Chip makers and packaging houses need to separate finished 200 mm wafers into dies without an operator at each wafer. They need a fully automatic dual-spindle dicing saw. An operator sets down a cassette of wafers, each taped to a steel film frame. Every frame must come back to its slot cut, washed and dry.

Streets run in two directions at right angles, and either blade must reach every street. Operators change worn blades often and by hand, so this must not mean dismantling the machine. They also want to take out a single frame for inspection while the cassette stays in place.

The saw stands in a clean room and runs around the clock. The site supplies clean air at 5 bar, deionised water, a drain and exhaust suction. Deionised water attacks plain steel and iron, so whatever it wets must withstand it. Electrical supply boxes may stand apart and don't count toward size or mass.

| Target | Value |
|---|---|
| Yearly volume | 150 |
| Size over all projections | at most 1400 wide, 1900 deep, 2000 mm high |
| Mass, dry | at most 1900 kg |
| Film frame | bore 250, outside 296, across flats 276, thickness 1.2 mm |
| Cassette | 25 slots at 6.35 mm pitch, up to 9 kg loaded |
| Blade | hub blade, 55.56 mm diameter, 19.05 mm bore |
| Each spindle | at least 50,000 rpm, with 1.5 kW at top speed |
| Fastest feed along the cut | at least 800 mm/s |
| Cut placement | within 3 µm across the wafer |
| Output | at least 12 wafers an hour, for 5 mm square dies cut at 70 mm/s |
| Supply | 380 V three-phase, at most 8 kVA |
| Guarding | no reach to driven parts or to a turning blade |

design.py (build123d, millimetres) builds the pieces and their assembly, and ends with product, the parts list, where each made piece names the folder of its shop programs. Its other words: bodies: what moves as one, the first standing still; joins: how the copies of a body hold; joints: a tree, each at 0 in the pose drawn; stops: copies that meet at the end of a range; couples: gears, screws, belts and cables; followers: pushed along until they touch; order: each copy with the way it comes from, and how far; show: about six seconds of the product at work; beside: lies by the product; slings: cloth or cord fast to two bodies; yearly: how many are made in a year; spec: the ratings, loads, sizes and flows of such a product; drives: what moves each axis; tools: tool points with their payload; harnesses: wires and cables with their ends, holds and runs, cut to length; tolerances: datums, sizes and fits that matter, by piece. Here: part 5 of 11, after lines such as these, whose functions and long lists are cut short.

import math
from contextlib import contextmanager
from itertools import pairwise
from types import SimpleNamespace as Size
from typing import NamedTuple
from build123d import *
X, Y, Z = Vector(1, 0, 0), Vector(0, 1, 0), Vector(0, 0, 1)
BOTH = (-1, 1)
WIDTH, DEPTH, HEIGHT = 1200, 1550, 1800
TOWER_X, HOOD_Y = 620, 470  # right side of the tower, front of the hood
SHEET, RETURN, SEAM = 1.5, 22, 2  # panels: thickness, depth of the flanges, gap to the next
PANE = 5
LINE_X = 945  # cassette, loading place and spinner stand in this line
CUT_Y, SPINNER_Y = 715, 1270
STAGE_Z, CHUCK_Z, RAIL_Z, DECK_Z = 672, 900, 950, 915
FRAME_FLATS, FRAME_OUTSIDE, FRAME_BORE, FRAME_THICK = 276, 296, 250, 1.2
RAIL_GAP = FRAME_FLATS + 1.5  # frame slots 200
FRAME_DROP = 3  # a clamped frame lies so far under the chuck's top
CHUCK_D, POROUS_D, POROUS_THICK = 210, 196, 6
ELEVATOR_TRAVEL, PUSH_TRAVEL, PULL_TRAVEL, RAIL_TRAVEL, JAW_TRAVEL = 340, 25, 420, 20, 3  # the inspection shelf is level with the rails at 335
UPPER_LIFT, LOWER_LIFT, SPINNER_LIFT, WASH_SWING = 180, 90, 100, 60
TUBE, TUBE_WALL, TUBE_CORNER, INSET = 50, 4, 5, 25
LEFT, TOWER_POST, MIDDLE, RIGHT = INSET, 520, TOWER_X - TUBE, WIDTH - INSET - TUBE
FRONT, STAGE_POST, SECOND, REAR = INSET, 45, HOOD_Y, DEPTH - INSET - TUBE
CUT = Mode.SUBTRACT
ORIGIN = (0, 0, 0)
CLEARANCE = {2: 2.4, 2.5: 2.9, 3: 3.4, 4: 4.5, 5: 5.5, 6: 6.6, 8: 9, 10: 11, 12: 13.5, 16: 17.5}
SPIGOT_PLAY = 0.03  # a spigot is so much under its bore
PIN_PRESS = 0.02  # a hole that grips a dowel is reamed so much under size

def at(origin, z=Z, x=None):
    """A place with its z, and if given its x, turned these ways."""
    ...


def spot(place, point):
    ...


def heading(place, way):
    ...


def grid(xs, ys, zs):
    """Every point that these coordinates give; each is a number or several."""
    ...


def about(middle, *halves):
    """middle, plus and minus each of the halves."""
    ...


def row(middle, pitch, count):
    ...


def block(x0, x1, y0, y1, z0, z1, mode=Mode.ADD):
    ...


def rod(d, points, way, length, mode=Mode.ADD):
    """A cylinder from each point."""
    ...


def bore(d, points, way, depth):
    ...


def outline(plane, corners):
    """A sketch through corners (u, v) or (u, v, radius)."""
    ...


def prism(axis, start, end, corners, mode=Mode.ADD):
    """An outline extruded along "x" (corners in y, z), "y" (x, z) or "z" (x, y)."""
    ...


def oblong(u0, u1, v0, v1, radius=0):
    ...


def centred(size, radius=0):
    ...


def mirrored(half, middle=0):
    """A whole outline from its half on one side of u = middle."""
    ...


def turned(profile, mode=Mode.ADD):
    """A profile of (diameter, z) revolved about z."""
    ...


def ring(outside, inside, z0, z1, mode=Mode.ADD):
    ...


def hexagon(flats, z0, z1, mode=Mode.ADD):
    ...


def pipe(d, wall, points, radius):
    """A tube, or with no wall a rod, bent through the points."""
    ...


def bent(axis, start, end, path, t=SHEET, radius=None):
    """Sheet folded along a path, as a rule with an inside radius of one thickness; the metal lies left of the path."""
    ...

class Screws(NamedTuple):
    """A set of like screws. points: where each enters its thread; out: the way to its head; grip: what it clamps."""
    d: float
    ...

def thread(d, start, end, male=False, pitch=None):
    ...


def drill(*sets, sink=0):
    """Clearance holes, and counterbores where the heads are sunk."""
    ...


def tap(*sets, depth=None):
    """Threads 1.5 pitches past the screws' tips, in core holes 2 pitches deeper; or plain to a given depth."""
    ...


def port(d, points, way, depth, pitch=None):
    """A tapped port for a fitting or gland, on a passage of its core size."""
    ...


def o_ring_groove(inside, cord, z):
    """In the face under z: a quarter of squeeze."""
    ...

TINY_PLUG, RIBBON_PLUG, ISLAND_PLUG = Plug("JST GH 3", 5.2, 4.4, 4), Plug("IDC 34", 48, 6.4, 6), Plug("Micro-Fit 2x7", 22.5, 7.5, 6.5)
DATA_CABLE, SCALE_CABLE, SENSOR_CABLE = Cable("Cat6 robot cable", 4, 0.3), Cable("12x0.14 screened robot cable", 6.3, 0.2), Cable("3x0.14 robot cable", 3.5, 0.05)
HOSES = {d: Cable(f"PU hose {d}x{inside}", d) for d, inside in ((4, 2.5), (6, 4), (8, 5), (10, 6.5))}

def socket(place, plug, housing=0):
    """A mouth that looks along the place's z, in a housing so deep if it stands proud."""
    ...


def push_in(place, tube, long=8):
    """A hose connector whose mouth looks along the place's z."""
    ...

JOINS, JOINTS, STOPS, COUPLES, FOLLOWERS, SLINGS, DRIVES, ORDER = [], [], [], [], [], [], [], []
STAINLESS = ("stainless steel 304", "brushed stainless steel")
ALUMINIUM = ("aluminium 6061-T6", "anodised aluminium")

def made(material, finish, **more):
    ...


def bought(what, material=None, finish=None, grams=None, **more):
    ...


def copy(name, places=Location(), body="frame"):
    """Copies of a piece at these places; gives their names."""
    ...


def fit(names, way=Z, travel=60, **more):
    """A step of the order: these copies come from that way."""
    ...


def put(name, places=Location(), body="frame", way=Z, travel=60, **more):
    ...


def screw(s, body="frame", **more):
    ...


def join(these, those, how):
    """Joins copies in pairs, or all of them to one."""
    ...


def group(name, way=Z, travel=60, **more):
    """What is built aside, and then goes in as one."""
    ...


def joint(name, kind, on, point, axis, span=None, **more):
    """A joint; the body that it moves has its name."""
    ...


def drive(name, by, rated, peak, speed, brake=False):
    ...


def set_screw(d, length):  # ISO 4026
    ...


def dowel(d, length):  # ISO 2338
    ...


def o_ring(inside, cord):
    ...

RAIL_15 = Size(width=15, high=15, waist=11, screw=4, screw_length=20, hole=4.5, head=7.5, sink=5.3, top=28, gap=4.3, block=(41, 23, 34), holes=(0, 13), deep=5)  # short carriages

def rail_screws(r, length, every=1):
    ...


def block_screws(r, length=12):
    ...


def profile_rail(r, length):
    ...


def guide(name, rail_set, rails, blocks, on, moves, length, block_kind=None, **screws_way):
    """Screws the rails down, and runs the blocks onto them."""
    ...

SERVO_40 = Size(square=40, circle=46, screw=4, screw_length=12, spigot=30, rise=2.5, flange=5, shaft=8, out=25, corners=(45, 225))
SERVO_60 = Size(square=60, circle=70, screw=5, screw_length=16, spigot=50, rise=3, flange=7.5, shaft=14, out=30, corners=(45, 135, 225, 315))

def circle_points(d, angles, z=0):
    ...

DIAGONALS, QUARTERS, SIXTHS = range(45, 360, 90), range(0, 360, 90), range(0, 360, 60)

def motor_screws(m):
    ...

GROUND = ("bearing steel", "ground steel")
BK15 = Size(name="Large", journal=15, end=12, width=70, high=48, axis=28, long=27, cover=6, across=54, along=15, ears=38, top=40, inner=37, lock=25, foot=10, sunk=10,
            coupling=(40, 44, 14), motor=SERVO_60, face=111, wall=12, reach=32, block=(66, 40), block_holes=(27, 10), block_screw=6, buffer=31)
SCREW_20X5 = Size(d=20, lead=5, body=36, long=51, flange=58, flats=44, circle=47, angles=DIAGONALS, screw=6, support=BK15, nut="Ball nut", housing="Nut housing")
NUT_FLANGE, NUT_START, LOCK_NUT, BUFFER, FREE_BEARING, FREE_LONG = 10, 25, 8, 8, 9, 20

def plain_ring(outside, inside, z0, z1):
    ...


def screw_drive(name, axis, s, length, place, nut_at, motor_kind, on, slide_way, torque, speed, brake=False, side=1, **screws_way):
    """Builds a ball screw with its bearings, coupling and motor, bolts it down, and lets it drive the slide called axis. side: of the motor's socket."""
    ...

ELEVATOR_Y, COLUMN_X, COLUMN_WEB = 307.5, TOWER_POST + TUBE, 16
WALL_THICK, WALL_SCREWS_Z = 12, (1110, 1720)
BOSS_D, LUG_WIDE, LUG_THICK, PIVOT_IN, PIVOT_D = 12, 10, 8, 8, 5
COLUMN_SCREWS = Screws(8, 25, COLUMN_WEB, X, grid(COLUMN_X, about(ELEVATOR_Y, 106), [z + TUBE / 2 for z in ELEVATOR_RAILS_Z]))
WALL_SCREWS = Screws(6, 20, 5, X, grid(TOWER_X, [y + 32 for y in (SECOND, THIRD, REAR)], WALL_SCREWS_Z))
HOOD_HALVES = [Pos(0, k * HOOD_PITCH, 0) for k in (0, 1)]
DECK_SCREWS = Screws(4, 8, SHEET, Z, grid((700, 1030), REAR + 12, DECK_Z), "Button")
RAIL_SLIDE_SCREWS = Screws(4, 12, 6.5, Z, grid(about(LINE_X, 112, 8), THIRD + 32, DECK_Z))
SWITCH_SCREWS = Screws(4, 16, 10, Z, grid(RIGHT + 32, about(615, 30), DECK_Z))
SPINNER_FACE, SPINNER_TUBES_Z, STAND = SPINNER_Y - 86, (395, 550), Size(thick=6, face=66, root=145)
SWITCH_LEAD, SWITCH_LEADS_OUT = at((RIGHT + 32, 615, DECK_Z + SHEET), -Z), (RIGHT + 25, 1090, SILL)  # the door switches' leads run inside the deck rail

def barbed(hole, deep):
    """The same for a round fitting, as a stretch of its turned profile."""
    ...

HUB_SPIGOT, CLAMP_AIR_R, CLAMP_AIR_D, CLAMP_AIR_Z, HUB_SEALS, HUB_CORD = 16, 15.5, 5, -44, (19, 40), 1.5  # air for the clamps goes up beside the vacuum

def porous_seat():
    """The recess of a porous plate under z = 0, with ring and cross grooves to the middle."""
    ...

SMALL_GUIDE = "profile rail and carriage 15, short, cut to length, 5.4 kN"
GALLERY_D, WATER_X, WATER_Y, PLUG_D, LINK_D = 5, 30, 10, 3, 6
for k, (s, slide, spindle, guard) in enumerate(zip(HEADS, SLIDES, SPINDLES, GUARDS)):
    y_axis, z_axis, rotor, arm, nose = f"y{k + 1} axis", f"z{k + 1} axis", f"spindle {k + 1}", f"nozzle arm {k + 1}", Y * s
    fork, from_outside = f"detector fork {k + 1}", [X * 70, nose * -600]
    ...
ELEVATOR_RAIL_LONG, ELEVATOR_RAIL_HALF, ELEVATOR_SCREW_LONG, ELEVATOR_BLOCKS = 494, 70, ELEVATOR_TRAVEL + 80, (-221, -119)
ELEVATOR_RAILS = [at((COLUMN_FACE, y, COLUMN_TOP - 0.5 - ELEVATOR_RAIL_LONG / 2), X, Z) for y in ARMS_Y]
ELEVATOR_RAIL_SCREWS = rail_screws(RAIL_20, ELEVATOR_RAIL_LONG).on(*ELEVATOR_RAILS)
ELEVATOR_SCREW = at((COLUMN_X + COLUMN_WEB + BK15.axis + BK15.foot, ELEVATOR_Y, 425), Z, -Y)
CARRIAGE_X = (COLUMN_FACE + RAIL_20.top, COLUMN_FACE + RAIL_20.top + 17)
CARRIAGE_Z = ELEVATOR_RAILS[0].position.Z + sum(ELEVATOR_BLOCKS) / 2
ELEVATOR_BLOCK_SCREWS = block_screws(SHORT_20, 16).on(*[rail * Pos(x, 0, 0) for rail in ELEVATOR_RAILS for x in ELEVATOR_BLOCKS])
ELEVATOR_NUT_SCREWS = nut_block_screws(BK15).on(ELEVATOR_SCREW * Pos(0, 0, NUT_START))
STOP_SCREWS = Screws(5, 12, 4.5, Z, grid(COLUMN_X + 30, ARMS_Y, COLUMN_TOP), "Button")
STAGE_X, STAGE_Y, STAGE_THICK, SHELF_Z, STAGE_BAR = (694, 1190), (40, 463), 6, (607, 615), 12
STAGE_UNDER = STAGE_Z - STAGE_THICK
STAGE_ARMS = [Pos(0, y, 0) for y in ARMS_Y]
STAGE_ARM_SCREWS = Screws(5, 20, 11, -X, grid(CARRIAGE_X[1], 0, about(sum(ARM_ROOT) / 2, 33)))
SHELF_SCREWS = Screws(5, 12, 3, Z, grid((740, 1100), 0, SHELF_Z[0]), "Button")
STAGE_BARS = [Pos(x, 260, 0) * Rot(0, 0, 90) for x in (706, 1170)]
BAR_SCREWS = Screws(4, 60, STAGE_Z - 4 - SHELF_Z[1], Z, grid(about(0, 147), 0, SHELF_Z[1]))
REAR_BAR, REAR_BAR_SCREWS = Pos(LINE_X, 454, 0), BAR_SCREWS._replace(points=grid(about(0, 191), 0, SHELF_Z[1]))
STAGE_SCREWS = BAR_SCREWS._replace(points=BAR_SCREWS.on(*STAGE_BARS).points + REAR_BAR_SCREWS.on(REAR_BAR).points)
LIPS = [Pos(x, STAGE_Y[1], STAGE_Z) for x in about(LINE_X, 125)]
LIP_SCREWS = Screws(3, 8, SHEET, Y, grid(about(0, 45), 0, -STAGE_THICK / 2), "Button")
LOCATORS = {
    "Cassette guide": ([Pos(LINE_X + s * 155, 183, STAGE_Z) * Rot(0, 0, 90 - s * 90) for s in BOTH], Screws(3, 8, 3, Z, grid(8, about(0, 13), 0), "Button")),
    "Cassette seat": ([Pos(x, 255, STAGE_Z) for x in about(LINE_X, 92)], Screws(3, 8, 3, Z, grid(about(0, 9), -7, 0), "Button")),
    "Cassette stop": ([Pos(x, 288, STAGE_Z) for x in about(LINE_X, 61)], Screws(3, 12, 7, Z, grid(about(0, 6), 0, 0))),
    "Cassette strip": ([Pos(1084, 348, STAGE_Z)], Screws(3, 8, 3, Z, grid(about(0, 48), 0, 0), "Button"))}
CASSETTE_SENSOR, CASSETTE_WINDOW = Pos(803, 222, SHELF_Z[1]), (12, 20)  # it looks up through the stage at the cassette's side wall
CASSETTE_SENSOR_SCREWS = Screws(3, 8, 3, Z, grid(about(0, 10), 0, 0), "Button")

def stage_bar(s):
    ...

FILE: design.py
@made(*ALUMINIUM)
def make_stage_side_bar():
    return stage_bar(BAR_SCREWS)


@made(*ALUMINIUM)
def make_stage_rear_bar():  # a frame passes under it, to and from the inspection shelf
    with BuildPart() as part:
        add(stage_bar(REAR_BAR_SCREWS))
        prism("y", -STAGE_BAR, STAGE_BAR, oblong(*about(0, RAIL_GAP / 2 + 1), SHELF_Z[0], SHELF_Z[1] + 22, 7), CUT)
    return part.part


@made(*ALUMINIUM)
def make_cassette_stage():
    with BuildPart() as part:
        prism("z", STAGE_UNDER, STAGE_Z, oblong(*STAGE_X, *STAGE_Y, 3))
        prism("z", STAGE_UNDER, STAGE_Z, mirrored([(175, 0), (175, 160, 10), (101, 160, 10), (101, 205, 10)], LINE_X), CUT)
        grooves = [oblong(*about(LINE_X, 7), 195, 338, 6)] + [oblong(*about(x, 44), *about(322, 6), 5) for x in about(LINE_X, 107)]  # for the cassette's bars
        for groove in grooves:
            prism("z", STAGE_Z - 2, STAGE_Z, groove, CUT)
        extrude(outline(Plane(CASSETTE_SENSOR), centred(CASSETTE_WINDOW, 5)), amount=STAGE_Z - SHELF_Z[1], mode=CUT)
        drill(STAGE_SCREWS, sink=4)
        tap(*[s.on(*places) for places, s in LOCATORS.values()], depth=STAGE_THICK)
        tap(LIP_SCREWS.on(*LIPS))
    return part.part


@made(*STAINLESS)
def make_stage_lip():
    with BuildPart() as part:
        prism("y", 0, SHEET, oblong(*about(0, 73), -STAGE_THICK - 2, 13, 2))
        drill(LIP_SCREWS)
    return part.part


@made(*ALUMINIUM)
def make_cassette_guide():  # the foot of its ramp is round
    with BuildPart() as part:
        prism("y", -22, 22, [(-19, 0), (19, 0), (19, 10), (0, 10), (-5, 4, 5.5), (-19, 4)])
        drill(LOCATORS["Cassette guide"][1], sink=8)
    return part.part


@made("acetal (POM)", "black plastic")
def make_cassette_seat():  # the foot of its ramp is round
    with BuildPart() as part:
        prism("x", -17, 17, [(-18, 0), (18, 0), (18, 13), (7, 13), (4, 7, 4.5), (-18, 7)])
        drill(LOCATORS["Cassette seat"][1], sink=8)
    return part.part


@made("acetal (POM)", "black plastic")
def make_cassette_stop():
    with BuildPart() as part:
        prism("z", 0, 11, oblong(-12, 12, -6, 6, 2))
        drill(LOCATORS["Cassette stop"][1], sink=8)
    return part.part


@made("stainless steel 303", "stainless steel")
def make_cassette_strip():
    with BuildPart() as part:
        prism("z", 0, 6, oblong(-61, 61, -11, 11, 2))
        drill(LOCATORS["Cassette strip"][1], sink=8)
    return part.part


@bought("reflecting light sensor on its foot, two-wire 24 V, reach 100", "abs", "black plastic", 20)
def make_cassette_sensor():
    with BuildPart() as part:
        prism("y", -9, 9, mirrored([(15, 0), (15, 3), (6, 3), (6, 32, 2)]))
        socket(at(ORIGIN, -Z), TINY_PLUG)
        drill(CASSETTE_SENSOR_SCREWS)
    return part.part


with group("elevator", path=[X * 150, Z * 800]):
    put("Elevator column")
    guide("Elevator", ELEVATOR_RAIL_SCREWS, ELEVATOR_RAILS, ELEVATOR_BLOCKS, "frame", ["elevator"] * 2, ELEVATOR_RAIL_LONG, "Medium rail block")
    joint("elevator", "slide", "frame", (CARRIAGE_X[0], ELEVATOR_Y, CARRIAGE_Z), Z, [0, ELEVATOR_TRAVEL])
    screw_drive("Elevator", "elevator", SCREW_20X5, ELEVATOR_SCREW_LONG, ELEVATOR_SCREW, NUT_START, "Elevator motor", "frame", Z, 1.27, 150, True)
    put("Elevator stop")
    screw(STOP_SCREWS)
    with group("elevator carriage", X):
        put("Elevator carriage", body="elevator")
        put("Stage arm", STAGE_ARMS, "elevator", X)
        screw(STAGE_ARM_SCREWS.on(*STAGE_ARMS), "elevator")
    screw(ELEVATOR_BLOCK_SCREWS, "elevator")
    screw(ELEVATOR_NUT_SCREWS, "elevator")
screw(COLUMN_SCREWS)
put("Inspection shelf", body="elevator")
screw(SHELF_SCREWS.on(*STAGE_ARMS), "elevator")
put("Cassette sensor", CASSETTE_SENSOR, "elevator")
screw(CASSETTE_SENSOR_SCREWS.on(CASSETTE_SENSOR), "elevator")
put("Stage side bar", STAGE_BARS, "elevator")
put("Stage rear bar", REAR_BAR, "elevator")
with group("cassette stage"):
    put("Cassette stage", body="elevator")
    put("Stage lip", LIPS, "elevator", Y)
    screw(LIP_SCREWS.on(*LIPS), "elevator")
    for kind, (places, s) in LOCATORS.items():
        put(kind, places, "elevator")
        screw(s.on(*places), "elevator")
screw(STAGE_SCREWS, "elevator")

# ---------------------------------------------------------------- guided air cylinders: the plate's face lies on z = 0 and goes out along -z
GUIDED_20 = Size(wide=83, thick=36, rods=24, rod=10, holes=35, span=26, plate_holes=(12, 9), screw_length=40)
SLIM_20 = Size(**vars(GUIDED_20) | {"wide": 68, "holes": 12})
GUIDED_32 = Size(wide=112, thick=48, rods=34, rod=20, holes=49, span=112, plate_holes=(18, 14), screw_length=45)
GUIDED_PLATE, GUIDED_CASE, GUIDED_DEAD = 10, 16, 60
REED = Size(long=18, wide=4, deep=3, proud=2, aside=9)  # a cylinder switch, and its groove beside the ports


def guided_screws(g, stroke):
    far = GUIDED_CASE + stroke + GUIDED_DEAD - 12
    return Screws(5, g.screw_length, g.screw_length - 9, Y, grid(about(0, g.holes), -g.thick / 2, (far - g.span, far)))


def guided_plate_screws(g, grip=7):
    return Screws(5, 16, grip, -Z, grid(about(0, g.plate_holes[0]), about(0, g.plate_holes[1]), 0))


def guided_ports(g, stroke, side=-1):
    return [at((side * (g.wide / 2 + 8), 0, GUIDED_CASE + z), X * side) for z in (20, stroke + 10)]


def guided_switch(g, stroke, side=-1):
    """Where a switch sees the piston with the rods drawn in."""
    return at((side * g.wide / 2, REED.aside, GUIDED_CASE + stroke + GUIDED_DEAD / 2), X * side, Z)


def guided_case(g, stroke, *tapped, side=-1):
    with BuildPart() as part:
        prism("z", GUIDED_CASE, GUIDED_CASE + stroke + GUIDED_DEAD, oblong(*about(0, g.wide / 2), *about(0, g.thick / 2), 2))
        bore(g.rod + 0.1, grid(row(0, g.rods, 3), 0, GUIDED_CASE), Z, stroke + GUIDED_DEAD - 6)
        block(*about(side * g.wide / 2, REED.deep), *about(REED.aside, REED.wide / 2), 0, stroke + 100, CUT)
        drill(guided_screws(g, stroke), sink=g.thick)
        tap(*tapped, depth=7)
        for place in guided_ports(g, stroke, side):
            push_in(place, 4)
    return part.part


def guided_rods(g, stroke):
    with BuildPart() as part:
        prism("z", 0, GUIDED_PLATE, oblong(*about(0, g.wide / 2 - 1), *about(0, g.thick / 2 - 3), 2))
        rod(g.rod, grid(row(0, g.rods, 3), 0, GUIDED_PLATE), Z, stroke + GUIDED_DEAD)
        tap(guided_plate_screws(g), depth=GUIDED_PLATE)
    return part.part


@bought("cylinder reed switch, two-wire 24 V 40 mA, with lead, in a clip for a 4 mm groove", "pbt", "black plastic", 1)
def make_cylinder_switch():
    with BuildPart() as part:
        block(*about(0, REED.long / 2), *about(0, REED.wide / 2), -REED.deep, REED.proud)
    return part.part


def reed_switches(places, cylinder, body="frame"):
    join(put("Cylinder switch", places, body, heading(places[0], Z), 10), cylinder[:1], "clamp")


# ---------------------------------------------------------------- deck and spinner, but for the deck and the bowl's mouth
SPINNER = Pos(LINE_X, SPINNER_Y, 0)  # the spinner's pieces stand round its axis, from the floor
DECK_TOP, DECK_FRONT, MOUTH_D, BOWL_D, BOWL_FLOOR, CHIMNEY_D = DECK_Z + SHEET, 905, 330, 350, 745, 76
SPINNER_TOP, SPINNER_THICK, LIFT_PLATE_Z = CHUCK_Z - SPINNER_LIFT, 22, (618, 630)
SPINNER_SEAT, DECK_BUSH = SPINNER_TOP - 12, Pos(LINE_X, 1045, DECK_TOP)
SPINNER_BEARINGS_Z, BEARING_6005 = (700, 752), Size(bore=25, split=32, outside=47, wide=12)
SPINNER_NECK, HOUSING_D, HOUSING_FLANGE = SPINNER_BEARINGS_Z[1] + BEARING_6005.wide, 64, 110
CIRCLIP = Size(groove=49.5, wide=1.85, thick=1.75, inside=40.5)  # DIN 472, for bore 47
SPINNER_CYLINDER = SPINNER * at((0, SPINNER_FACE - SPINNER_Y + GUIDED_32.thick / 2, LIFT_PLATE_Z[0]), -Z, -X)
SPINNER_MOTOR = Pos(0, 0, LIFT_PLATE_Z[0])
SPINNER_HOUSING_SCREWS = Screws(5, 16, 5, Z, circle_points(HOUSING_FLANGE - 13, range(30, 360, 120), LIFT_PLATE_Z[1]))  # one stands over the cylinder's plate
SPINNER_CAP_SCREWS = Screws(3, 8, 2, Z, circle_points(53.5, range(0, 360, 120), SPINNER_NECK), "Button")
# The table sits on a ground pilot, is driven and braked by a cross pin in a slot, and is drawn onto the shaft's end by a hollow screw that passes the vacuum.
PILOT_D, PILOT_LONG, PILOT_SEAL = 20, 15, 11
CROSS_PIN = at((PILOT_D / 2 - 5.5, 0, SPINNER_SEAT - 10), X)
TABLE_SCREW = Size(d=8, head=18, neck=6.2, thread=(-15, -24))
TABLE_THREAD = (TABLE_SCREW.d, *grid(0, 0, TABLE_SCREW.thread))
WASH_R, WASH_TUBE, WASH_MOTOR_Z, WASH_Z = 162, 8, 655, 850
WASH_WALL, DRYER, DRYER_D, DRYER_FOOT, DRYER_JET_Z = 2, SPINNER * Pos(0, -WASH_R - 2, 0), 10, BOWL_FLOOR - 12, 850
DRYER_JET, DRYER_AIM = 1.2, (SPINNER.position - DRYER.position + Z * (SPINNER_TOP - DRYER_JET_Z)).normalized()
WASH = SPINNER * Pos(0, WASH_R, 0)
STUB_D, STUB_RISE = 38, 20
BOWL_DRAIN, BOWL_EXHAUST = (-130, 0, BOWL_FLOOR + SHEET - STUB_RISE), (-90, 90, BOWL_FLOOR)
STUB_LONG, STANDPIPE_D, STANDPIPE_TOP, WASH_BUSH, LANTERN_D = 40, 14, BOWL_FLOOR + 23, 10, 40
# The vacuum passes into the shaft between two lip seals, each pressed in from its own end of the housing against the land between them.
SEAL_SHAFT, SEAL_SEAT, SEAL_WIDE, SEAL_LAND, VACUUM_Z = 30, 42, 7, 36, 732
SEALS = [at((0, 0, VACUUM_Z + s * 6), Z * s) for s in BOTH]
VACUUM_CIRCLE = 57
VACUUM_GALLERY = circle_points(VACUUM_CIRCLE, [135], LIFT_PLATE_Z[1])[0]
FLY_R, FLY_LUG, FLY_WIDE, FLY_PIN, FLY_SWING, RIM_THICK = 143.5, 18, 4, 3, 45, 8  # four weights fly out and pinch the frame's flats
FLY_PIVOT = Pos(FLY_R, 0, -FRAME_DROP - RIM_THICK / 2)
SPINNER_LIFTER = f"guided air cylinder 32 x {SPINNER_LIFT}, 400 N at 5 bar"


@bought(SPINNER_LIFTER, "aluminium", "anodised aluminium", 1750)
def make_spinner_cylinder():
    return guided_case(GUIDED_32, SPINNER_LIFT)


@bought(SPINNER_LIFTER, "steel", "chrome", 1500, threads=guided_plate_screws(GUIDED_32).threads(GUIDED_PLATE))
def make_spinner_cylinder_rods():
    return guided_rods(GUIDED_32, SPINNER_LIFT)

@made("stainless steel 303", "stainless steel")
def make_spinner_lift_plate():
    with BuildPart() as part:
        prism("z", *LIFT_PLATE_Z, oblong(-55, 55, -86, 55, 8))
        bore(SERVO_60.spigot, ORIGIN, Z, LIFT_PLATE_Z[1])
        drill(guided_plate_screws(GUIDED_32).on(SPINNER.inverse() * SPINNER_CYLINDER), sink=5)
        tap(motor_screws(SERVO_60).on(SPINNER_MOTOR), SPINNER_HOUSING_SCREWS, depth=12)
    return part.part


@made("stainless steel 303", "stainless steel")
def make_spinner_housing():
    foot, d, spigot, (low, high) = LIFT_PLATE_Z[1], BEARING_6005.outside + 0.02, SERVO_60.spigot - SPIGOT_PLAY, SPINNER_BEARINGS_Z
    shoulder, mouth, (under, over) = low + BEARING_6005.wide, BEARING_6005.outside + 0.5, [seal.position.Z for seal in SEALS]
    out = Vector(*VACUUM_GALLERY[:2]).normalized()
    with BuildPart() as part:
        turned([(mouth, foot - 3), (spigot, foot - 3), (spigot, foot), (HOUSING_FLANGE, foot), (HOUSING_FLANGE, foot + 12), (HOUSING_D, foot + 12, 2), (HOUSING_D, SPINNER_NECK),
                (d + 0.8, SPINNER_NECK), (d, SPINNER_NECK - 1.5), (d, high - 0.5), (SEAL_SEAT + 1, high - 0.5), (SEAL_SEAT, high - 2), (SEAL_SEAT, over), (SEAL_LAND, over),
                (SEAL_LAND, under), (SEAL_SEAT, under), (SEAL_SEAT, shoulder + 1.5), (SEAL_SEAT + 1, shoulder), (d, shoulder), (d, low - 5), (mouth, low - 6)])
        ring(CIRCLIP.groove, SEAL_SEAT, low - CIRCLIP.thick, low - CIRCLIP.thick + CIRCLIP.wide, CUT)
        bore(12, grid(0, 0, (foot + 22, foot + 44)), Vector(1, 1, 0), HOUSING_D / 2 + 1)  # for the coupling's key
        ring(VACUUM_CIRCLE - 0.5, SEAL_SHAFT, VACUUM_Z - 2, VACUUM_Z + 2, CUT)
        bore(PLUG_D, VACUUM_GALLERY, Z, VACUUM_Z + 2 - foot)
        port(5, out * HOUSING_FLANGE / 2 + Z * (foot + 6), -out, 10)
        bore(2.5, Vector(VACUUM_GALLERY) + Z * 6, out, HOUSING_FLANGE)
        drill(SPINNER_HOUSING_SCREWS, sink=7)
        tap(SPINNER_CAP_SCREWS)
    return part.part


@bought("dry-running shaft seal 30 x 42 x 7, PTFE-faced lip on an FKM-coated case, for vacuum to 5 bar, 15 m/s", "rubber FKM", "black rubber", 12)
def make_spinner_lip_seal():
    d, outside = SEAL_SHAFT, SEAL_SEAT + 0.2
    with BuildPart() as part:
        turned([(outside - 1.4, 0), (outside, 0.7), (outside, SEAL_WIDE), (outside - 5, SEAL_WIDE), (outside - 5, 2), (d + 4.2, 2), (d + 3.5, 3), (d + 5, 5), (d + 4.2, 6.6), (d + 3, 6.6), (d - 0.3, 5), (d + 2.8, 2), (d + 3, 0)])
    return part.part


@bought("internal circlip DIN 472, 47 x 1.75", "stainless spring steel 301", "stainless steel", 7, flexible=True)
def make_spinner_circlip():
    with BuildPart() as part:
        ring(CIRCLIP.groove, CIRCLIP.inside, -CIRCLIP.thick, 0)
        block(0, CIRCLIP.groove, -6, 6, -CIRCLIP.thick, 0, CUT)
        bore(2.5, circle_points((CIRCLIP.groove + CIRCLIP.inside) / 2 - 0.5, (-22, 22)), -Z, CIRCLIP.thick)
    return part.part


@made("stainless steel 303", "stainless steel")
def make_spinner_cap():
    with BuildPart() as part:
        turned([(BEARING_6005.bore + 1, SPINNER_NECK + 1), (42, SPINNER_NECK + 1), (42, SPINNER_NECK), (60, SPINNER_NECK), (60, SPINNER_NECK + 2), (46, SPINNER_NECK + 2), (46, SPINNER_NECK + 8), (BEARING_6005.bore + 1, SPINNER_NECK + 8)])
        drill(SPINNER_CAP_SCREWS)
    return part.part


@bought("BEARING 6005")
def make_spinner_bearing_inner():
    return plain_ring(BEARING_6005.split, BEARING_6005.bore, 0, BEARING_6005.wide)


@bought("BEARING 6005")
def make_spinner_bearing_outer():
    return plain_ring(BEARING_6005.outside, BEARING_6005.split + 0.1, 0, BEARING_6005.wide)


@made("stainless steel 420", "ground stainless steel", threads=[thread(TABLE_SCREW.d, (0, 0, SPINNER_SEAT), (0, 0, SPINNER_SEAT - 15))])
def make_spinner_shaft():
    d, (low, high), end = BEARING_6005.bore + 0.01, SPINNER_BEARINGS_Z, LIFT_PLATE_Z[0] + 46
    shoulder, neck, pilot = low + BEARING_6005.wide, SPINNER_SEAT - PILOT_LONG - 0.5, PILOT_D - SPIGOT_PLAY
    with BuildPart() as part:
        turned([(0, end), (BK15.end - 1, end), (BK15.end, end + 0.5), (BK15.end, low - 4, 1), (d - 1, low - 4), (d, low - 3), (d, shoulder), (SEAL_SHAFT - 1.5, shoulder), (SEAL_SHAFT, shoulder + 2.5),
                (SEAL_SHAFT, high - 2.5), (SEAL_SHAFT - 1.5, high), (d, high), (d, neck - 1), (d - 0.6, neck),
                (pilot, neck), (pilot, SPINNER_SEAT - 0.5), (pilot - 1, SPINNER_SEAT), (0, SPINNER_SEAT)])
        o_ring_groove(PILOT_SEAL, HUB_CORD, SPINNER_SEAT)
        bore(PIVOT_D - PIN_PRESS, (0, 0, CROSS_PIN.position.Z), X, PILOT_D / 2)
        bore(TABLE_SCREW.d, (0, 0, SPINNER_SEAT), -Z, 15)
        bore(6.8, (0, 0, VACUUM_Z - 4), Z, 100)
        bore(3.5, (0, 0, VACUUM_Z), X, 20)
    return part.part


@bought(f"ORING {PILOT_SEAL}x{HUB_CORD}", "rubber NBR")
def make_spinner_table_seal():
    return o_ring(PILOT_SEAL, HUB_CORD)


@made("stainless steel 303", "stainless steel", threads=[thread(*TABLE_THREAD, True)])
def make_spinner_table_screw():  # its head lies just under the top of the porous plate
    s, under = TABLE_SCREW, -POROUS_THICK
    with BuildPart() as part:
        turned([(0, -0.05), (s.head, -0.05), (s.head, under), (s.neck, under), (s.neck, s.thread[0]), (s.d, s.thread[0]), (s.d, s.thread[1] + 0.8), (s.d - 1.6, s.thread[1]), (0, s.thread[1])])
        bore(3, (0, 0, under - 2), -Z, 20)
        bore(2, (0, 0, under - 3.5), X, s.d)
        bore(2.5, grid(about(0, 6), 0, 0), -Z, 3)  # for the pin spanner
    return part.part


@made("ceramic Al2O3", "#b08a55 ceramic")
def make_spinner_porous_plate():  # 60 % pores of 10 to 25 micron
    return plain_ring(POROUS_D - 0.1, TABLE_SCREW.head + 0.3, -POROUS_THICK, 0)


@made(*ALUMINIUM)
def make_spinner_table():  # wafer chuck 200, with a ledge for film frame 200
    ledge, under, seat = -FRAME_DROP, -FRAME_DROP - RIM_THICK, SPINNER_SEAT - SPINNER_TOP
    mouth = seat - PILOT_LONG
    with BuildPart() as part:
        turned([(0, 0), (CHUCK_D - 2, 0), (CHUCK_D, -1), (CHUCK_D, ledge), (FRAME_OUTSIDE, ledge), (FRAME_OUTSIDE, under), (FRAME_BORE, under), (110, -SPINNER_THICK),
                (100, -SPINNER_THICK - 14), (90, -SPINNER_THICK - 14), (90, mouth), (PILOT_D + 1, mouth), (PILOT_D, mouth + 0.5), (PILOT_D, seat), (0, seat)])
        with BuildSketch(Plane.XY.offset(-2 * SPINNER_THICK)) as plan:
            Circle(FRAME_FLATS / 2)
            with PolarLocations(FLY_R, 4):
                Rectangle(20, FLY_LUG)
            fillet([v for v in plan.vertices() if Vector(v).length < FLY_R], 3.5)
            with PolarLocations(FLY_R + 3, 4):
                RectangleRounded(20, FLY_WIDE + 0.2, 1.6, mode=CUT)
        extrude(amount=2 * SPINNER_THICK, mode=Mode.INTERSECT)
        porous_seat()
        Hole(CLEARANCE[TABLE_SCREW.d] / 2)
        prism("z", mouth, seat - 6, oblong(0, PILOT_D / 2 + 7.5, *about(0, (PIVOT_D + SPIGOT_PLAY) / 2), 2.2), CUT)  # for the cross pin
        with Locations(*[Rot(0, 0, a) * FLY_PIVOT * Rot(90, 0, 0) for a in QUARTERS]):
            Cylinder((FLY_PIN - PIN_PRESS) / 2, FLY_LUG, mode=CUT)
    return part.part


@made("stainless steel 304", "stainless steel")
def make_fly_clamp():
    half, turn = RIM_THICK / 2, Rot(0, 0, -FLY_SWING)
    finger = [(3.5, 8, 3), (-9.5, 8, 1), (-9.5, half, 0), (-8, half, 0), (-7.5, 6, 1.6), (-3, 6, 1.6)]  # as it lies when shut
    weight = [(-3.5, 0.7, 2), (-3.5, -half, 1.6), (-9, -half), (-9, -half - 2), (-2, -9, 2), (-2, -13, 1), (5, -13, 1), (5, 0, 2)]
    with BuildPart() as part:
        prism("y", *about(0, FLY_WIDE / 2), [(*tuple(spot(turn, (u, v, 0)))[:2], r) for u, v, r in finger] + weight)
        bore(FLY_PIN + 0.1, (0, -FLY_WIDE, 0), Y, 2 * FLY_WIDE)
    return part.part


@bought(f"ISO2338 {FLY_PIN}x{FLY_LUG}")
def make_fly_clamp_pin():
    return dowel(FLY_PIN, FLY_LUG)


@made(*STAINLESS)
def make_deck():
    left = TOWER_X + WALL_THICK
    with BuildPart() as part:
        bent("y", DECK_FRONT, REAR + TUBE, [(left, DECK_Z + 30), (left, DECK_Z), (RIGHT + TUBE - 1, DECK_Z)])
        block(RIGHT, RIGHT + TUBE - 1, HOOD_Y + 25, DECK_FRONT, DECK_Z, DECK_TOP)  # covers the frame beside the chuck
        bore(MOUTH_D, (LINE_X, SPINNER_Y, DECK_Z), Z, SHEET)
        bore(10, [spot(half, SWITCH_LEAD.position) for half in HOOD_HALVES] + [DECK_BUSH.position], -Z, SHEET)
        drill(DECK_SCREWS, RAIL_SLIDE_SCREWS, SWITCH_SCREWS.on(*HOOD_HALVES))
    return part.part


@bought("snap bush 10, bore 8", "pa6", "black plastic", 1)
def make_deck_bush():
    with BuildPart() as part:
        turned([(8, -8), *barbed(10, 8), (14, 0), (14, 1.5), (8, 1.5)])
    return part.part


@made(*STAINLESS)
def make_spinner_bowl():  # rolled, with a welded seam
    return plain_ring(BOWL_D, BOWL_D - 2 * SHEET, BOWL_FLOOR + SHEET, DECK_Z)


@made(*STAINLESS)
def make_bowl_floor():
    with BuildPart() as part:
        ring(BOWL_D + 6, CHIMNEY_D - 2 * SHEET, BOWL_FLOOR, BOWL_FLOOR + SHEET)
        for d, point in ((STUB_D + 0.1, BOWL_DRAIN), (STUB_D + 0.1, BOWL_EXHAUST), (STANDPIPE_D + 0.1, (0, WASH_R, BOWL_FLOOR)),
                         (DRYER_D + 0.1, spot(SPINNER.inverse() * DRYER, (0, 0, BOWL_FLOOR)))):
            bore(d, point, Z, STUB_RISE)
    return part.part


@made("stainless steel 304", "stainless steel")
def make_bowl_chimney():
    return plain_ring(CHIMNEY_D, CHIMNEY_D - 2 * SHEET, BOWL_FLOOR + SHEET, BOWL_FLOOR + 25)


@made("stainless steel 304", "stainless steel")
def make_bowl_stub():  # the exhaust's mouth stands above the water, the drain's is flush
    return plain_ring(STUB_D, STUB_D - 2 * SHEET, -STUB_LONG, STUB_RISE)


@made("stainless steel 304", "stainless steel")
def make_wash_lantern():
    spigot, bush = SERVO_40.spigot, STANDPIPE_TOP - WASH_BUSH
    with BuildPart() as part:
        turned([(spigot, WASH_MOTOR_Z), (56, WASH_MOTOR_Z), (56, WASH_MOTOR_Z + 8), (LANTERN_D, WASH_MOTOR_Z + 8), (LANTERN_D, BOWL_FLOOR), (STANDPIPE_D, BOWL_FLOOR), (STANDPIPE_D, STANDPIPE_TOP),
                (WASH_BUSH, STANDPIPE_TOP), (WASH_BUSH, bush), (WASH_TUBE + 0.5, bush), (WASH_TUBE + 0.5, BOWL_FLOOR - 6), (spigot, BOWL_FLOOR - 6)])
        block(*about(0, LANTERN_D), 0, LANTERN_D, WASH_PORT.position.Z - 12, BOWL_FLOOR - 8, CUT)  # half open, for the swinging hose and the spanner
        bore(4, (-LANTERN_D, 0, WASH_MOTOR_Z + 3.5), X, 2 * LANTERN_D)  # drains just above the motor's spigot, and drips clear of its case
        tap(motor_screws(SERVO_40).on(Pos(0, 0, WASH_MOTOR_Z)), depth=8)
    return part.part


@bought(f"plain polymer bush {WASH_TUBE} x {WASH_BUSH} x {WASH_BUSH}", "acetal", "white plastic", 0.4)
def make_wash_bush():
    return plain_ring(WASH_BUSH + 0.04, WASH_TUBE + 0.1, STANDPIPE_TOP - WASH_BUSH, STANDPIPE_TOP)


WASH_HUB_TOP, WASH_SET_Z, WASH_BEND = WASH_MOTOR_Z + 55, WASH_MOTOR_Z + 17, 16
WASH_HUB, WASH_PORT = WASH * Rot(0, 0, -WASH_SWING / 2), at((0, 10, WASH_HUB_TOP - 16), Y)  # the inlet swings evenly about the middle of the lantern's opening
STUD_COUPLING = Size(d=10, pitch=1, stud=8, seat=10, top=24)  # DIN 2353, 8 L
WASH_FOOT = WASH_HUB_TOP + STUD_COUPLING.seat
WASH_KNEES = [(x, y - WASH_R) for x, y, _ in circle_points(2 * WASH_R, (90, 120, 150))]  # parked, the arm follows the bowl's wall
WASH_PATH = [(0, 0, WASH_FOOT), *[(x, y, WASH_Z) for x, y in WASH_KNEES], (*WASH_KNEES[-1], WASH_Z - 30)]


@made("stainless steel 304", "stainless steel")
def make_wash_hub():
    foot, slinger = WASH_MOTOR_Z + 8, SERVO_40.spigot - 2
    with BuildPart() as part:
        turned([(0, foot), (slinger, foot), (slinger, foot + 1), (20, foot + 3), (20, WASH_HUB_TOP), (0, WASH_HUB_TOP)])
        bore(SERVO_40.shaft, (0, 0, WASH_MOTOR_Z), Z, SERVO_40.out + 1)
        port(STUD_COUPLING.d, (0, 0, WASH_HUB_TOP), -Z, 20, STUD_COUPLING.pitch)
        port(5, WASH_PORT.position, -Y, 10)  # water inlet
        bore(4, (0, 0, WASH_SET_Z), X, 10)  # M4
    return part.part


@bought("male stud coupling with cutting ring and soft seal, for 8 mm tube, M10 x 1, 315 bar", "stainless steel 316", "stainless steel", 32,
        threads=[thread(STUD_COUPLING.d, ORIGIN, (0, 0, -STUD_COUPLING.stud), True, STUD_COUPLING.pitch)])
def make_wash_union():
    c = STUD_COUPLING
    with BuildPart() as part:
        turned([(0, -c.stud), (c.d, -c.stud), (c.d, 0), (13.5, 0), (13.5, c.seat), (0, c.seat)])
        hexagon(14, 0, 6)
        hexagon(17, c.seat, c.top)
        Hole(WASH_TUBE / 2 - WASH_WALL)
        bore(WASH_TUBE, (0, 0, c.seat), Z, c.top)
    return part.part


@made("stainless steel 304", "stainless steel")
def make_wash_cap():  # seal-welded round the arm: its skirt hangs over the standpipe and keeps the spray from the bush
    roof, skirt, hem = STANDPIPE_TOP + 1, STANDPIPE_D + 2, STANDPIPE_TOP - 12
    with BuildPart() as part:
        turned([(WASH_TUBE + 0.1, roof), (skirt, roof), (skirt, hem), (skirt + 3, hem), (skirt + 3, roof + 1), (WASH_TUBE + 3, roof + 3), (WASH_TUBE + 0.1, roof + 3)])
    return part.part


@bought("ISO4026 M4x6", finish="stainless steel")
def make_set_screw():
    return set_screw(4, 6)


@made("stainless steel 304", "stainless steel")
def make_wash_arm():
    with BuildPart() as part:
        pipe(WASH_TUBE, WASH_WALL, WASH_PATH, WASH_BEND)
        bore(5, WASH_PATH[-1], Z, 8)  # M5
    return part.part


@bought("high-pressure jet nozzle M5 with seal, sapphire orifice 0.3, 0.4 l/min at 100 bar", "stainless steel", "stainless steel", 3, threads=[thread(5, ORIGIN, (0, 0, 6), True)])
def make_wash_nozzle():
    with BuildPart() as part:
        turned([(0, -8), (5, -8), (7, -5), (7, 0), (5, 0), (5, 6), (0, 6)])
        hexagon(8, -5, 0)
        bore(2.5, (0, 0, 6), -Z, 12)
        Hole(0.15)
    return part.part


@made("stainless steel 304", "stainless steel")
def make_drying_nozzle():  # a standpipe beside the table, whose jet of air is aimed at the wafer's middle
    with BuildPart() as part:
        turned([(0, DRYER_FOOT), (STANDPIPE_D, DRYER_FOOT), (STANDPIPE_D, BOWL_FLOOR), (DRYER_D, BOWL_FLOOR), (DRYER_D, DRYER_JET_Z + 7), (DRYER_D - 2, DRYER_JET_Z + 8), (0, DRYER_JET_Z + 8)])
        port(5, (0, 0, DRYER_FOOT), Z, DRYER_JET_Z + 3 - DRYER_FOOT)
        bore(DRYER_JET, (0, 0, DRYER_JET_Z), DRYER_AIM, DRYER_D)
    return part.part


lifter = fit(copy("Spinner cylinder", SPINNER_CYLINDER) + copy("Spinner cylinder rods", SPINNER_CYLINDER, "spinner lift"))
screw(guided_screws(GUIDED_32, SPINNER_LIFT).on(SPINNER_CYLINDER))
reed_switches([SPINNER_CYLINDER * guided_switch(GUIDED_32, SPINNER_LIFT)], lifter)
put("Spinner lift plate", SPINNER, "spinner lift")
screw(guided_plate_screws(GUIDED_32).on(SPINNER_CYLINDER), "spinner lift")
spinner_motor = fit(copy("Large motor", SPINNER * SPINNER_MOTOR, "spinner lift") + copy("Large motor shaft", SPINNER * SPINNER_MOTOR, "spinner"), -Z)
screw(motor_screws(SERVO_60).on(SPINNER * SPINNER_MOTOR), "spinner lift", path=[Z * -120, Y * 300])
spinner_coupling = put("Large coupling", SPINNER * SPINNER_MOTOR * Pos(0, 0, BK15.face), "spinner")


def spinner_bearing(z, way):
    return fit(copy("Spinner bearing inner", SPINNER * Pos(0, 0, z), "spinner") + copy("Spinner bearing outer", SPINNER * Pos(0, 0, z), "spinner lift"), way, 100)[:1]


with group("spinner housing"):
    housing = put("Spinner housing", SPINNER, "spinner lift")
    join(put("Gallery plug", SPINNER * at(VACUUM_GALLERY, -Z), "spinner lift", -Z, 10), housing, "press")
    for seal in SEALS:
        join(put("Spinner lip seal", SPINNER * seal, "spinner lift", heading(seal, Z), 110), housing, "press")
    with group("spinner shaft", travel=120):
        shaft = put("Spinner shaft", SPINNER, "spinner")
        join(spinner_bearing(SPINNER_BEARINGS_Z[1], Z), shaft, "press")
    join(spinner_bearing(SPINNER_BEARINGS_Z[0], -Z), shaft, "press")
    join(put("Spinner circlip", SPINNER * Pos(0, 0, SPINNER_BEARINGS_Z[0]), "spinner lift", -Z, 80), housing, "snap")
screw(SPINNER_HOUSING_SCREWS.on(SPINNER), "spinner lift")
join(shaft + spinner_motor[1:], spinner_coupling, "clamp")
put("Spinner cap", SPINNER, "spinner lift")
screw(SPINNER_CAP_SCREWS.on(SPINNER), "spinner lift")
with group("deck and bowl", travel=350):
    bowl_floor = put("Bowl floor", SPINNER)
    stubs = put("Bowl stub", [SPINNER * Pos(p) for p in (BOWL_DRAIN, BOWL_EXHAUST)], way=-Z) + put("Bowl chimney", SPINNER)
    lantern, bowl = put("Wash lantern", WASH, way=-Z), put("Spinner bowl", SPINNER)
    join(stubs + lantern + bowl + put("Drying nozzle", DRYER, way=-Z, travel=130), bowl_floor, "weld")
    join(put("Deck"), bowl, "weld")
    join(put("Wash bush", WASH, path=[Z * 30, Y * -30, Z * 150]), lantern, "press")
    with group("wash drive", -Z, 90):
        wash_motor = fit(copy("Small motor", WASH * Pos(0, 0, WASH_MOTOR_Z)) + copy("Small motor shaft", WASH * Pos(0, 0, WASH_MOTOR_Z), "wash arm"))
        put("Wash hub", WASH_HUB, "wash arm")
        wash_union = put("Wash union", WASH * Pos(0, 0, WASH_HUB_TOP), "wash arm")
        put("Set screw", WASH_HUB * at((SERVO_40.shaft / 2 + 6, 0, WASH_SET_Z), X), "wash arm", heading(WASH_HUB, X), 8)
    screw(motor_screws(SERVO_40).on(WASH * Pos(0, 0, WASH_MOTOR_Z)))
    with group("wash tube", path=[Z * 50, (20, -20, 0), Z * 150]):
        wash_tube = put("Wash arm", WASH, "wash arm")
        join(put("Wash cap", WASH, "wash arm", -Z), wash_tube, "weld")
    join(wash_tube, wash_union, "crimp")  # the cutting ring bites into the tube
    put("Wash nozzle", WASH * Pos(WASH_PATH[-1]), "wash arm", path=[Z * -8, (40, -20, 0), Z * 150])
screw(DECK_SCREWS)
join(put("Deck bush", DECK_BUSH), ["Deck-1"], "snap")
FLY_PLACES = {f"fly clamp {k + 1}": SPINNER * Pos(0, 0, SPINNER_TOP) * Rot(0, 0, a) * FLY_PIVOT for k, a in enumerate(QUARTERS)}
join(put("Dowel pin", SPINNER * CROSS_PIN, "spinner", X, 10), shaft, "press")
put("Spinner table seal", SPINNER * Pos(0, 0, SPINNER_SEAT - 0.375 * HUB_CORD), "spinner")
with group("spinner table", travel=160):
    table = put("Spinner table", SPINNER * Pos(0, 0, SPINNER_TOP), "spinner")
    join(put("Spinner porous plate", SPINNER * Pos(0, 0, SPINNER_TOP), "spinner"), table, "glue")
    for kind, place in FLY_PLACES.items():
        fly = put("Fly clamp", place, kind, heading(place, X), 20)
        join(put("Fly clamp pin", place * at((0, -FLY_LUG / 2, 0), Y), "spinner", heading(place, Y), 25), table, "press")
        STOPS.extend({"joint": kind, "at": angle, "between": fly + table} for angle in (0, FLY_SWING))
put("Spinner table screw", SPINNER * Pos(0, 0, SPINNER_TOP), "spinner")
joint("spinner lift", "slide", "frame", SPINNER_CYLINDER.position, Z, [0, SPINNER_LIFT])
joint("spinner", "hinge", "spinner lift", (LINE_X, SPINNER_Y, SPINNER_TOP), Z)
for kind, place in FLY_PLACES.items():
    joint(kind, "hinge", "spinner", place.position, heading(place, -Y), [0, FLY_SWING], holds_by="load")
joint("wash arm", "hinge", "frame", spot(WASH, (0, 0, BOWL_FLOOR)), Z, [0, WASH_SWING])
drive("spinner lift", lifter, 400, 400, 150)
drive("spinner", spinner_motor, 1.27, 3.8, 18000)
drive("wash arm", wash_motor, 0.32, 0.95, 120)

# ---------------------------------------------------------------- three belt axes on the wall: x runs to the rear, y up from the rail, z out of the wall
WALL_X, WALL_Y, WALL_Z = TOWER_X + WALL_THICK, (HOOD_Y + PANE + 1, DEPTH - PANE - 1), (940, 1740)
ARM_RAIL_LONG, ARM_BLOCK_HALF, ARM_TRAVEL, CARRIAGE_THICK = 760, 46, SPINNER_Y - CUT_Y, 10
CARRIAGE_FACE = RAIL_15.top + CARRIAGE_THICK
BELT_PITCH, PULLEY_TEETH, BELT_WIDE, BELT_BACK, BELT_LAND, BELT_TOOTH = 5, 24, 15, 1.13, 0.57, 2.05  # HTD 5M
PULLEY_R = PULLEY_TEETH * BELT_PITCH / (2 * math.pi)
IDLER_AT, PULLEY_AT, BELT_ABOVE, BELT_OUT, ECCENTRIC = 545, 1430, 62, 11, 2
BELT_UNDER = BELT_ABOVE - PULLEY_R - BELT_BACK
# each axis: the height of its rail, the rail's middle, where the carriage is parked, its range
BELT_AXES = {"push-pull": Size(z=990, rail=900, park=625, span=[-PUSH_TRAVEL, PULL_TRAVEL]),
             "lower arm": Size(z=1197, rail=980, park=SPINNER_Y, span=[-ARM_TRAVEL, 0]),
             "upper arm": Size(z=1367, rail=980, park=SPINNER_Y - 25, span=[-ARM_TRAVEL, 0])}
ON_WALL = {name: at((WALL_X, 0, a.z), X, Y) for name, a in BELT_AXES.items()}
CARRIAGES = {name: ON_WALL[name] * Pos(a.park, 0, 0) for name, a in BELT_AXES.items()}
BELT_MOTOR = Pos(PULLEY_AT, BELT_ABOVE, -WALL_THICK)
IDLER_SCREW = Screws(8, 25, 15, Z, [(IDLER_AT, BELT_ABOVE + ECCENTRIC, 0)])
BUMPERS = Screws(4, 8, 0, Z, grid(about(0, ARM_RAIL_LONG / 2 + 8), 0, 0))
ARM_RAIL_SCREWS = rail_screws(RAIL_15, ARM_RAIL_LONG, 2)
ARM_BLOCK_SCREWS = block_screws(RAIL_15)._replace(grip=7.5, head="Button").on(*[Pos(x, 0, 0) for x in about(0, ARM_BLOCK_HALF)])
CARRIAGE_SCREWS = Screws(5, 20, 12, Z, grid(about(0, GUIDED_20.holes), about(0, GUIDED_20.span / 2), CARRIAGE_FACE))
BELT_CLAMP_SCREWS = Screws(4, 16, 8, Y, grid(about(0, 12), BELT_UNDER, 23.5))
INNER_X, INNER_Y, INNER_Z, INNER_SEAM = 732, (492, 1528), (1064, 1740), 1497
HOSE_WINDOW, LEAD_WINDOW = (TOWER_X, 1385, 1150), (TOWER_X, 1080, 1160)
SENSOR_LEAD_EYE, JAW_HOSE_EYE = grid(0, (29.5, 36.5), RAIL_15.top + CARRIAGE_THICK / 2)
JAW_UNION, UNION_MOUTHS = at((WALL_X, 830, 1130), X, Y), (at((0, 0, -WALL_THICK), -Z), at((12, 0, 29), X))
END_GUARD_SCREWS = Screws(4, 8, SHEET, X, grid(WALL_X, INNER_Y[0] - 9, (965, 1040)), "Button")
INNER_SCREWS = [Screws(4, 8, SHEET, X, grid(WALL_X, (INNER_Y[0] - 9, INNER_Y[1] + 9), zs), "Button") for zs in ((1120, 1450), (1540, 1700))]


@made("aluminium 6061-T6", "#34383a paint")
def make_handling_wall():
    with BuildPart() as part:
        prism("x", TOWER_X, WALL_X, oblong(*WALL_Y, *WALL_Z, 3))
        drill(WALL_SCREWS, sink=WALL_THICK)
        for name, a in BELT_AXES.items():
            place, middle = ON_WALL[name], ON_WALL[name] * Pos(a.rail, 0, 0)
            bore(SERVO_60.spigot, spot(place * BELT_MOTOR, ORIGIN), X, WALL_THICK)
            tap(ARM_RAIL_SCREWS.on(middle), BUMPERS.on(middle), motor_screws(SERVO_60).on(place * BELT_MOTOR), IDLER_SCREW.on(place), depth=WALL_THICK)
        tap(*INNER_SCREWS, END_GUARD_SCREWS, depth=WALL_THICK)
        bore(20, [HOSE_WINDOW, LEAD_WINDOW], X, WALL_THICK)
        bore(10, JAW_UNION.position, -X, WALL_THICK)  # M10
    return part.part


@bought("elbow bulkhead push-in union for 4 mm tube, M10", "brass", "nickel", 22, threads=[thread(10, ORIGIN, (0, 0, -WALL_THICK), True)])
def make_elbow_union():
    with BuildPart() as part:
        rod(10, UNION_MOUTHS[0].position, Z, WALL_THICK + 34)
        hexagon(14, 0, 5)
        for mouth in UNION_MOUTHS:
            push_in(mouth, 4)
    return part.part


IDLER = f"idler pulley HTD 5M, {PULLEY_TEETH} teeth, on two ball bearings and an eccentric bush"
BELT_HALF = PULLEY_AT - IDLER_AT + PULLEY_TEETH * BELT_PITCH // 2


@bought(SMALL_GUIDE, *GROUND, 1100)
def make_arm_rail():
    return profile_rail(RAIL_15, ARM_RAIL_LONG)


@bought("urethane bumper 14 x 22 on an M4 stud", "steel and urethane", "black rubber", 7, threads=[thread(4, ORIGIN, (0, 0, -BUMPERS.length), True)])
def make_rail_bumper():
    with BuildPart() as part:
        turned([(0, -BUMPERS.length), (4, -BUMPERS.length), (4, 0), (14, 0), (14, 22, 2), (0, 22)])
    return part.part


def toothed_pulley(hole, hub=0):
    tips, (a, b) = 2 * (PULLEY_R - BELT_LAND), about(BELT_OUT, BELT_WIDE / 2 + 1)
    with BuildPart() as part:
        turned([(hole, a - 1.5), (42, a - 1.5), (42, a), (tips, a), (tips, b), (42, b), (42, b + 1.5), (hole, b + 1.5)])
        if hub:
            ring(30, hole, a - 1.5 - hub, a)
        with BuildSketch(Plane.XY.offset(a)), PolarLocations(tips / 2, PULLEY_TEETH, 180 / PULLEY_TEETH):
            SlotOverall(2 * BELT_TOOTH + 0.3, 3.2)
        extrude(amount=b - a, mode=CUT)
    return part.part


@bought(f"timing pulley HTD 5M, {PULLEY_TEETH} teeth, 15 mm belt, clamp hub bored 14", "aluminium 6061", "aluminium", 60)
def make_belt_pulley():
    return toothed_pulley(SERVO_60.shaft, 8)


@bought(IDLER, "aluminium 6061", "aluminium", 55)
def make_belt_idler():
    return toothed_pulley(20.1)


@bought(IDLER, "steel", "steel", 60)
def make_belt_idler_bush():
    with BuildPart() as part:
        turned([(0, 0), (26, 0), (26, 0.9), (20, 0.9), (20, 21.1), (26, 21.1), (26, 24), (0, 24)])
        drill(IDLER_SCREW.on(Pos(-IDLER_AT, -BELT_ABOVE, 0)), sink=9)
    return part.part


@bought(f"timing belt HTD 5M, {BELT_WIDE} wide, endless, {2 * BELT_HALF} long", "rubber", "black rubber", 105, flexible=True)
def make_timing_belt():
    run = PULLEY_AT - IDLER_AT

    def inside(s, deep):
        back, s = divmod(s, BELT_HALF)
        angle, r = max(s - run, 0) / PULLEY_R, PULLEY_R - BELT_LAND - deep
        x, y = min(s, run) - run / 2 + r * math.sin(angle), r * math.cos(angle)
        return (-x, -y) if back else (x, y)
    tooth = ((-1.5, 0), (-0.5, BELT_TOOTH), (0.5, BELT_TOOTH), (1.5, 0))
    with BuildPart() as part:
        with BuildSketch(Plane.XY.offset(BELT_OUT - BELT_WIDE / 2)):
            SlotCenterToCenter(run, 2 * (PULLEY_R + BELT_BACK))
            Polygon(*[inside((k + 0.5) * BELT_PITCH + u, deep) for k in range(2 * BELT_HALF // BELT_PITCH) for u, deep in tooth], align=None, mode=CUT)
        extrude(amount=BELT_WIDE)
    return part.part

@made(*ALUMINIUM)
def make_arm_carriage():
    with BuildPart() as part:
        prism("z", RAIL_15.top, CARRIAGE_FACE, mirrored([(56, -22, 3), (56, 22, 3), (20, 22, 5), (20, BELT_UNDER)]))
        block(-20, 20, 28, BELT_UNDER, 2.5, RAIL_15.top)
        drill(ARM_BLOCK_SCREWS, sink=CARRIAGE_THICK)
        tap(CARRIAGE_SCREWS, depth=CARRIAGE_THICK)
        tap(BELT_CLAMP_SCREWS)
        for eye, held in ((JAW_HOSE_EYE, HOSES[4]), (SENSOR_LEAD_EYE, SENSOR_CABLE)):
            bore(held.d + 0.5, Vector(eye) - X * 20, X, 40)
    return part.part


@made(*ALUMINIUM)
def make_belt_clamp():
    land, edge = BELT_UNDER + BELT_BACK + BELT_LAND, BELT_OUT + BELT_WIDE / 2 + 0.5
    with BuildPart() as part:
        block(-20, 20, BELT_UNDER, BELT_UNDER + BELT_CLAMP_SCREWS.grip, 2.5, RAIL_15.top + 2)
        block(-20, 20, BELT_UNDER, land, 0, edge, CUT)
        for x in row(0, BELT_PITCH, 8):
            prism("y", BELT_UNDER, land + BELT_TOOTH + 0.2, oblong(*about(x, 1.6), -5, edge + 1.5, 1.5), CUT)
        drill(BELT_CLAMP_SCREWS)
    return part.part


# ---------------------------------------------------------------- transfer arms
ARM_X, UPPER_ARM_HALF = WALL_X + CARRIAGE_FACE, 20
CUP_HALF, CUP_HIGH, SPIDER_THICK, ARM_POST, ARM_THICK = 96.5, 20.8, 6, 32, 10  # the cups land on the corners of film frame 200
CUP_PRESS = 1
PICK_Z = CHUCK_Z - FRAME_DROP + FRAME_THICK + CUP_HIGH - CUP_PRESS + SPIDER_THICK + ARM_POST  # top of a post whose cups press on a clamped frame
# The upper hand serves the rails: its two feet land on them, outside the frame and evenly either side of its cylinder, and pass between them when they are open.
# The lower hand only goes from chuck to spinner, both at the end of its stroke, and stays down during the wash to shut the bowl with its lid.
FOOT_R, FOOT_ANGLE, RAIL_WALL = 149, -15, 4
HAND_FEET = Screws(5, SPIDER_THICK, 0, -Z, circle_points(2 * FOOT_R, (FOOT_ANGLE, FOOT_ANGLE + 180), -ARM_POST - SPIDER_THICK))
LOWER_CYLINDER = at((ARM_X + GUIDED_20.thick / 2, SPINNER_Y, round(PICK_Z + LOWER_LIFT + ARM_THICK)), Z, -Y)
UPPER_CYLINDER = Pos(LINE_X, SPINNER_Y, round(PICK_Z + UPPER_LIFT))
LOWER_HAND = Pos(LINE_X, SPINNER_Y, round(PICK_Z + LOWER_LIFT))
HAND_SCREWS = Screws(5, 45, ARM_POST + SPIDER_THICK, -Z, guided_plate_screws(GUIDED_20).points[::3])
LOWER_ARM_SCREWS = guided_plate_screws(GUIDED_20, ARM_THICK)._replace(length=20).on(LOWER_CYLINDER)
LOWER_ARM_EDGE = (ARM_X + 40, 40), (LINE_X + 22, 18)  # x and half width at the ends of its taper
CUPS = Screws(5, SPIDER_THICK, 0, -Z, grid(about(0, CUP_HALF), about(0, CUP_HALF), -ARM_POST - SPIDER_THICK))
SPINNER_LID_THICK, SPINNER_LID_PLAY = 1, 3
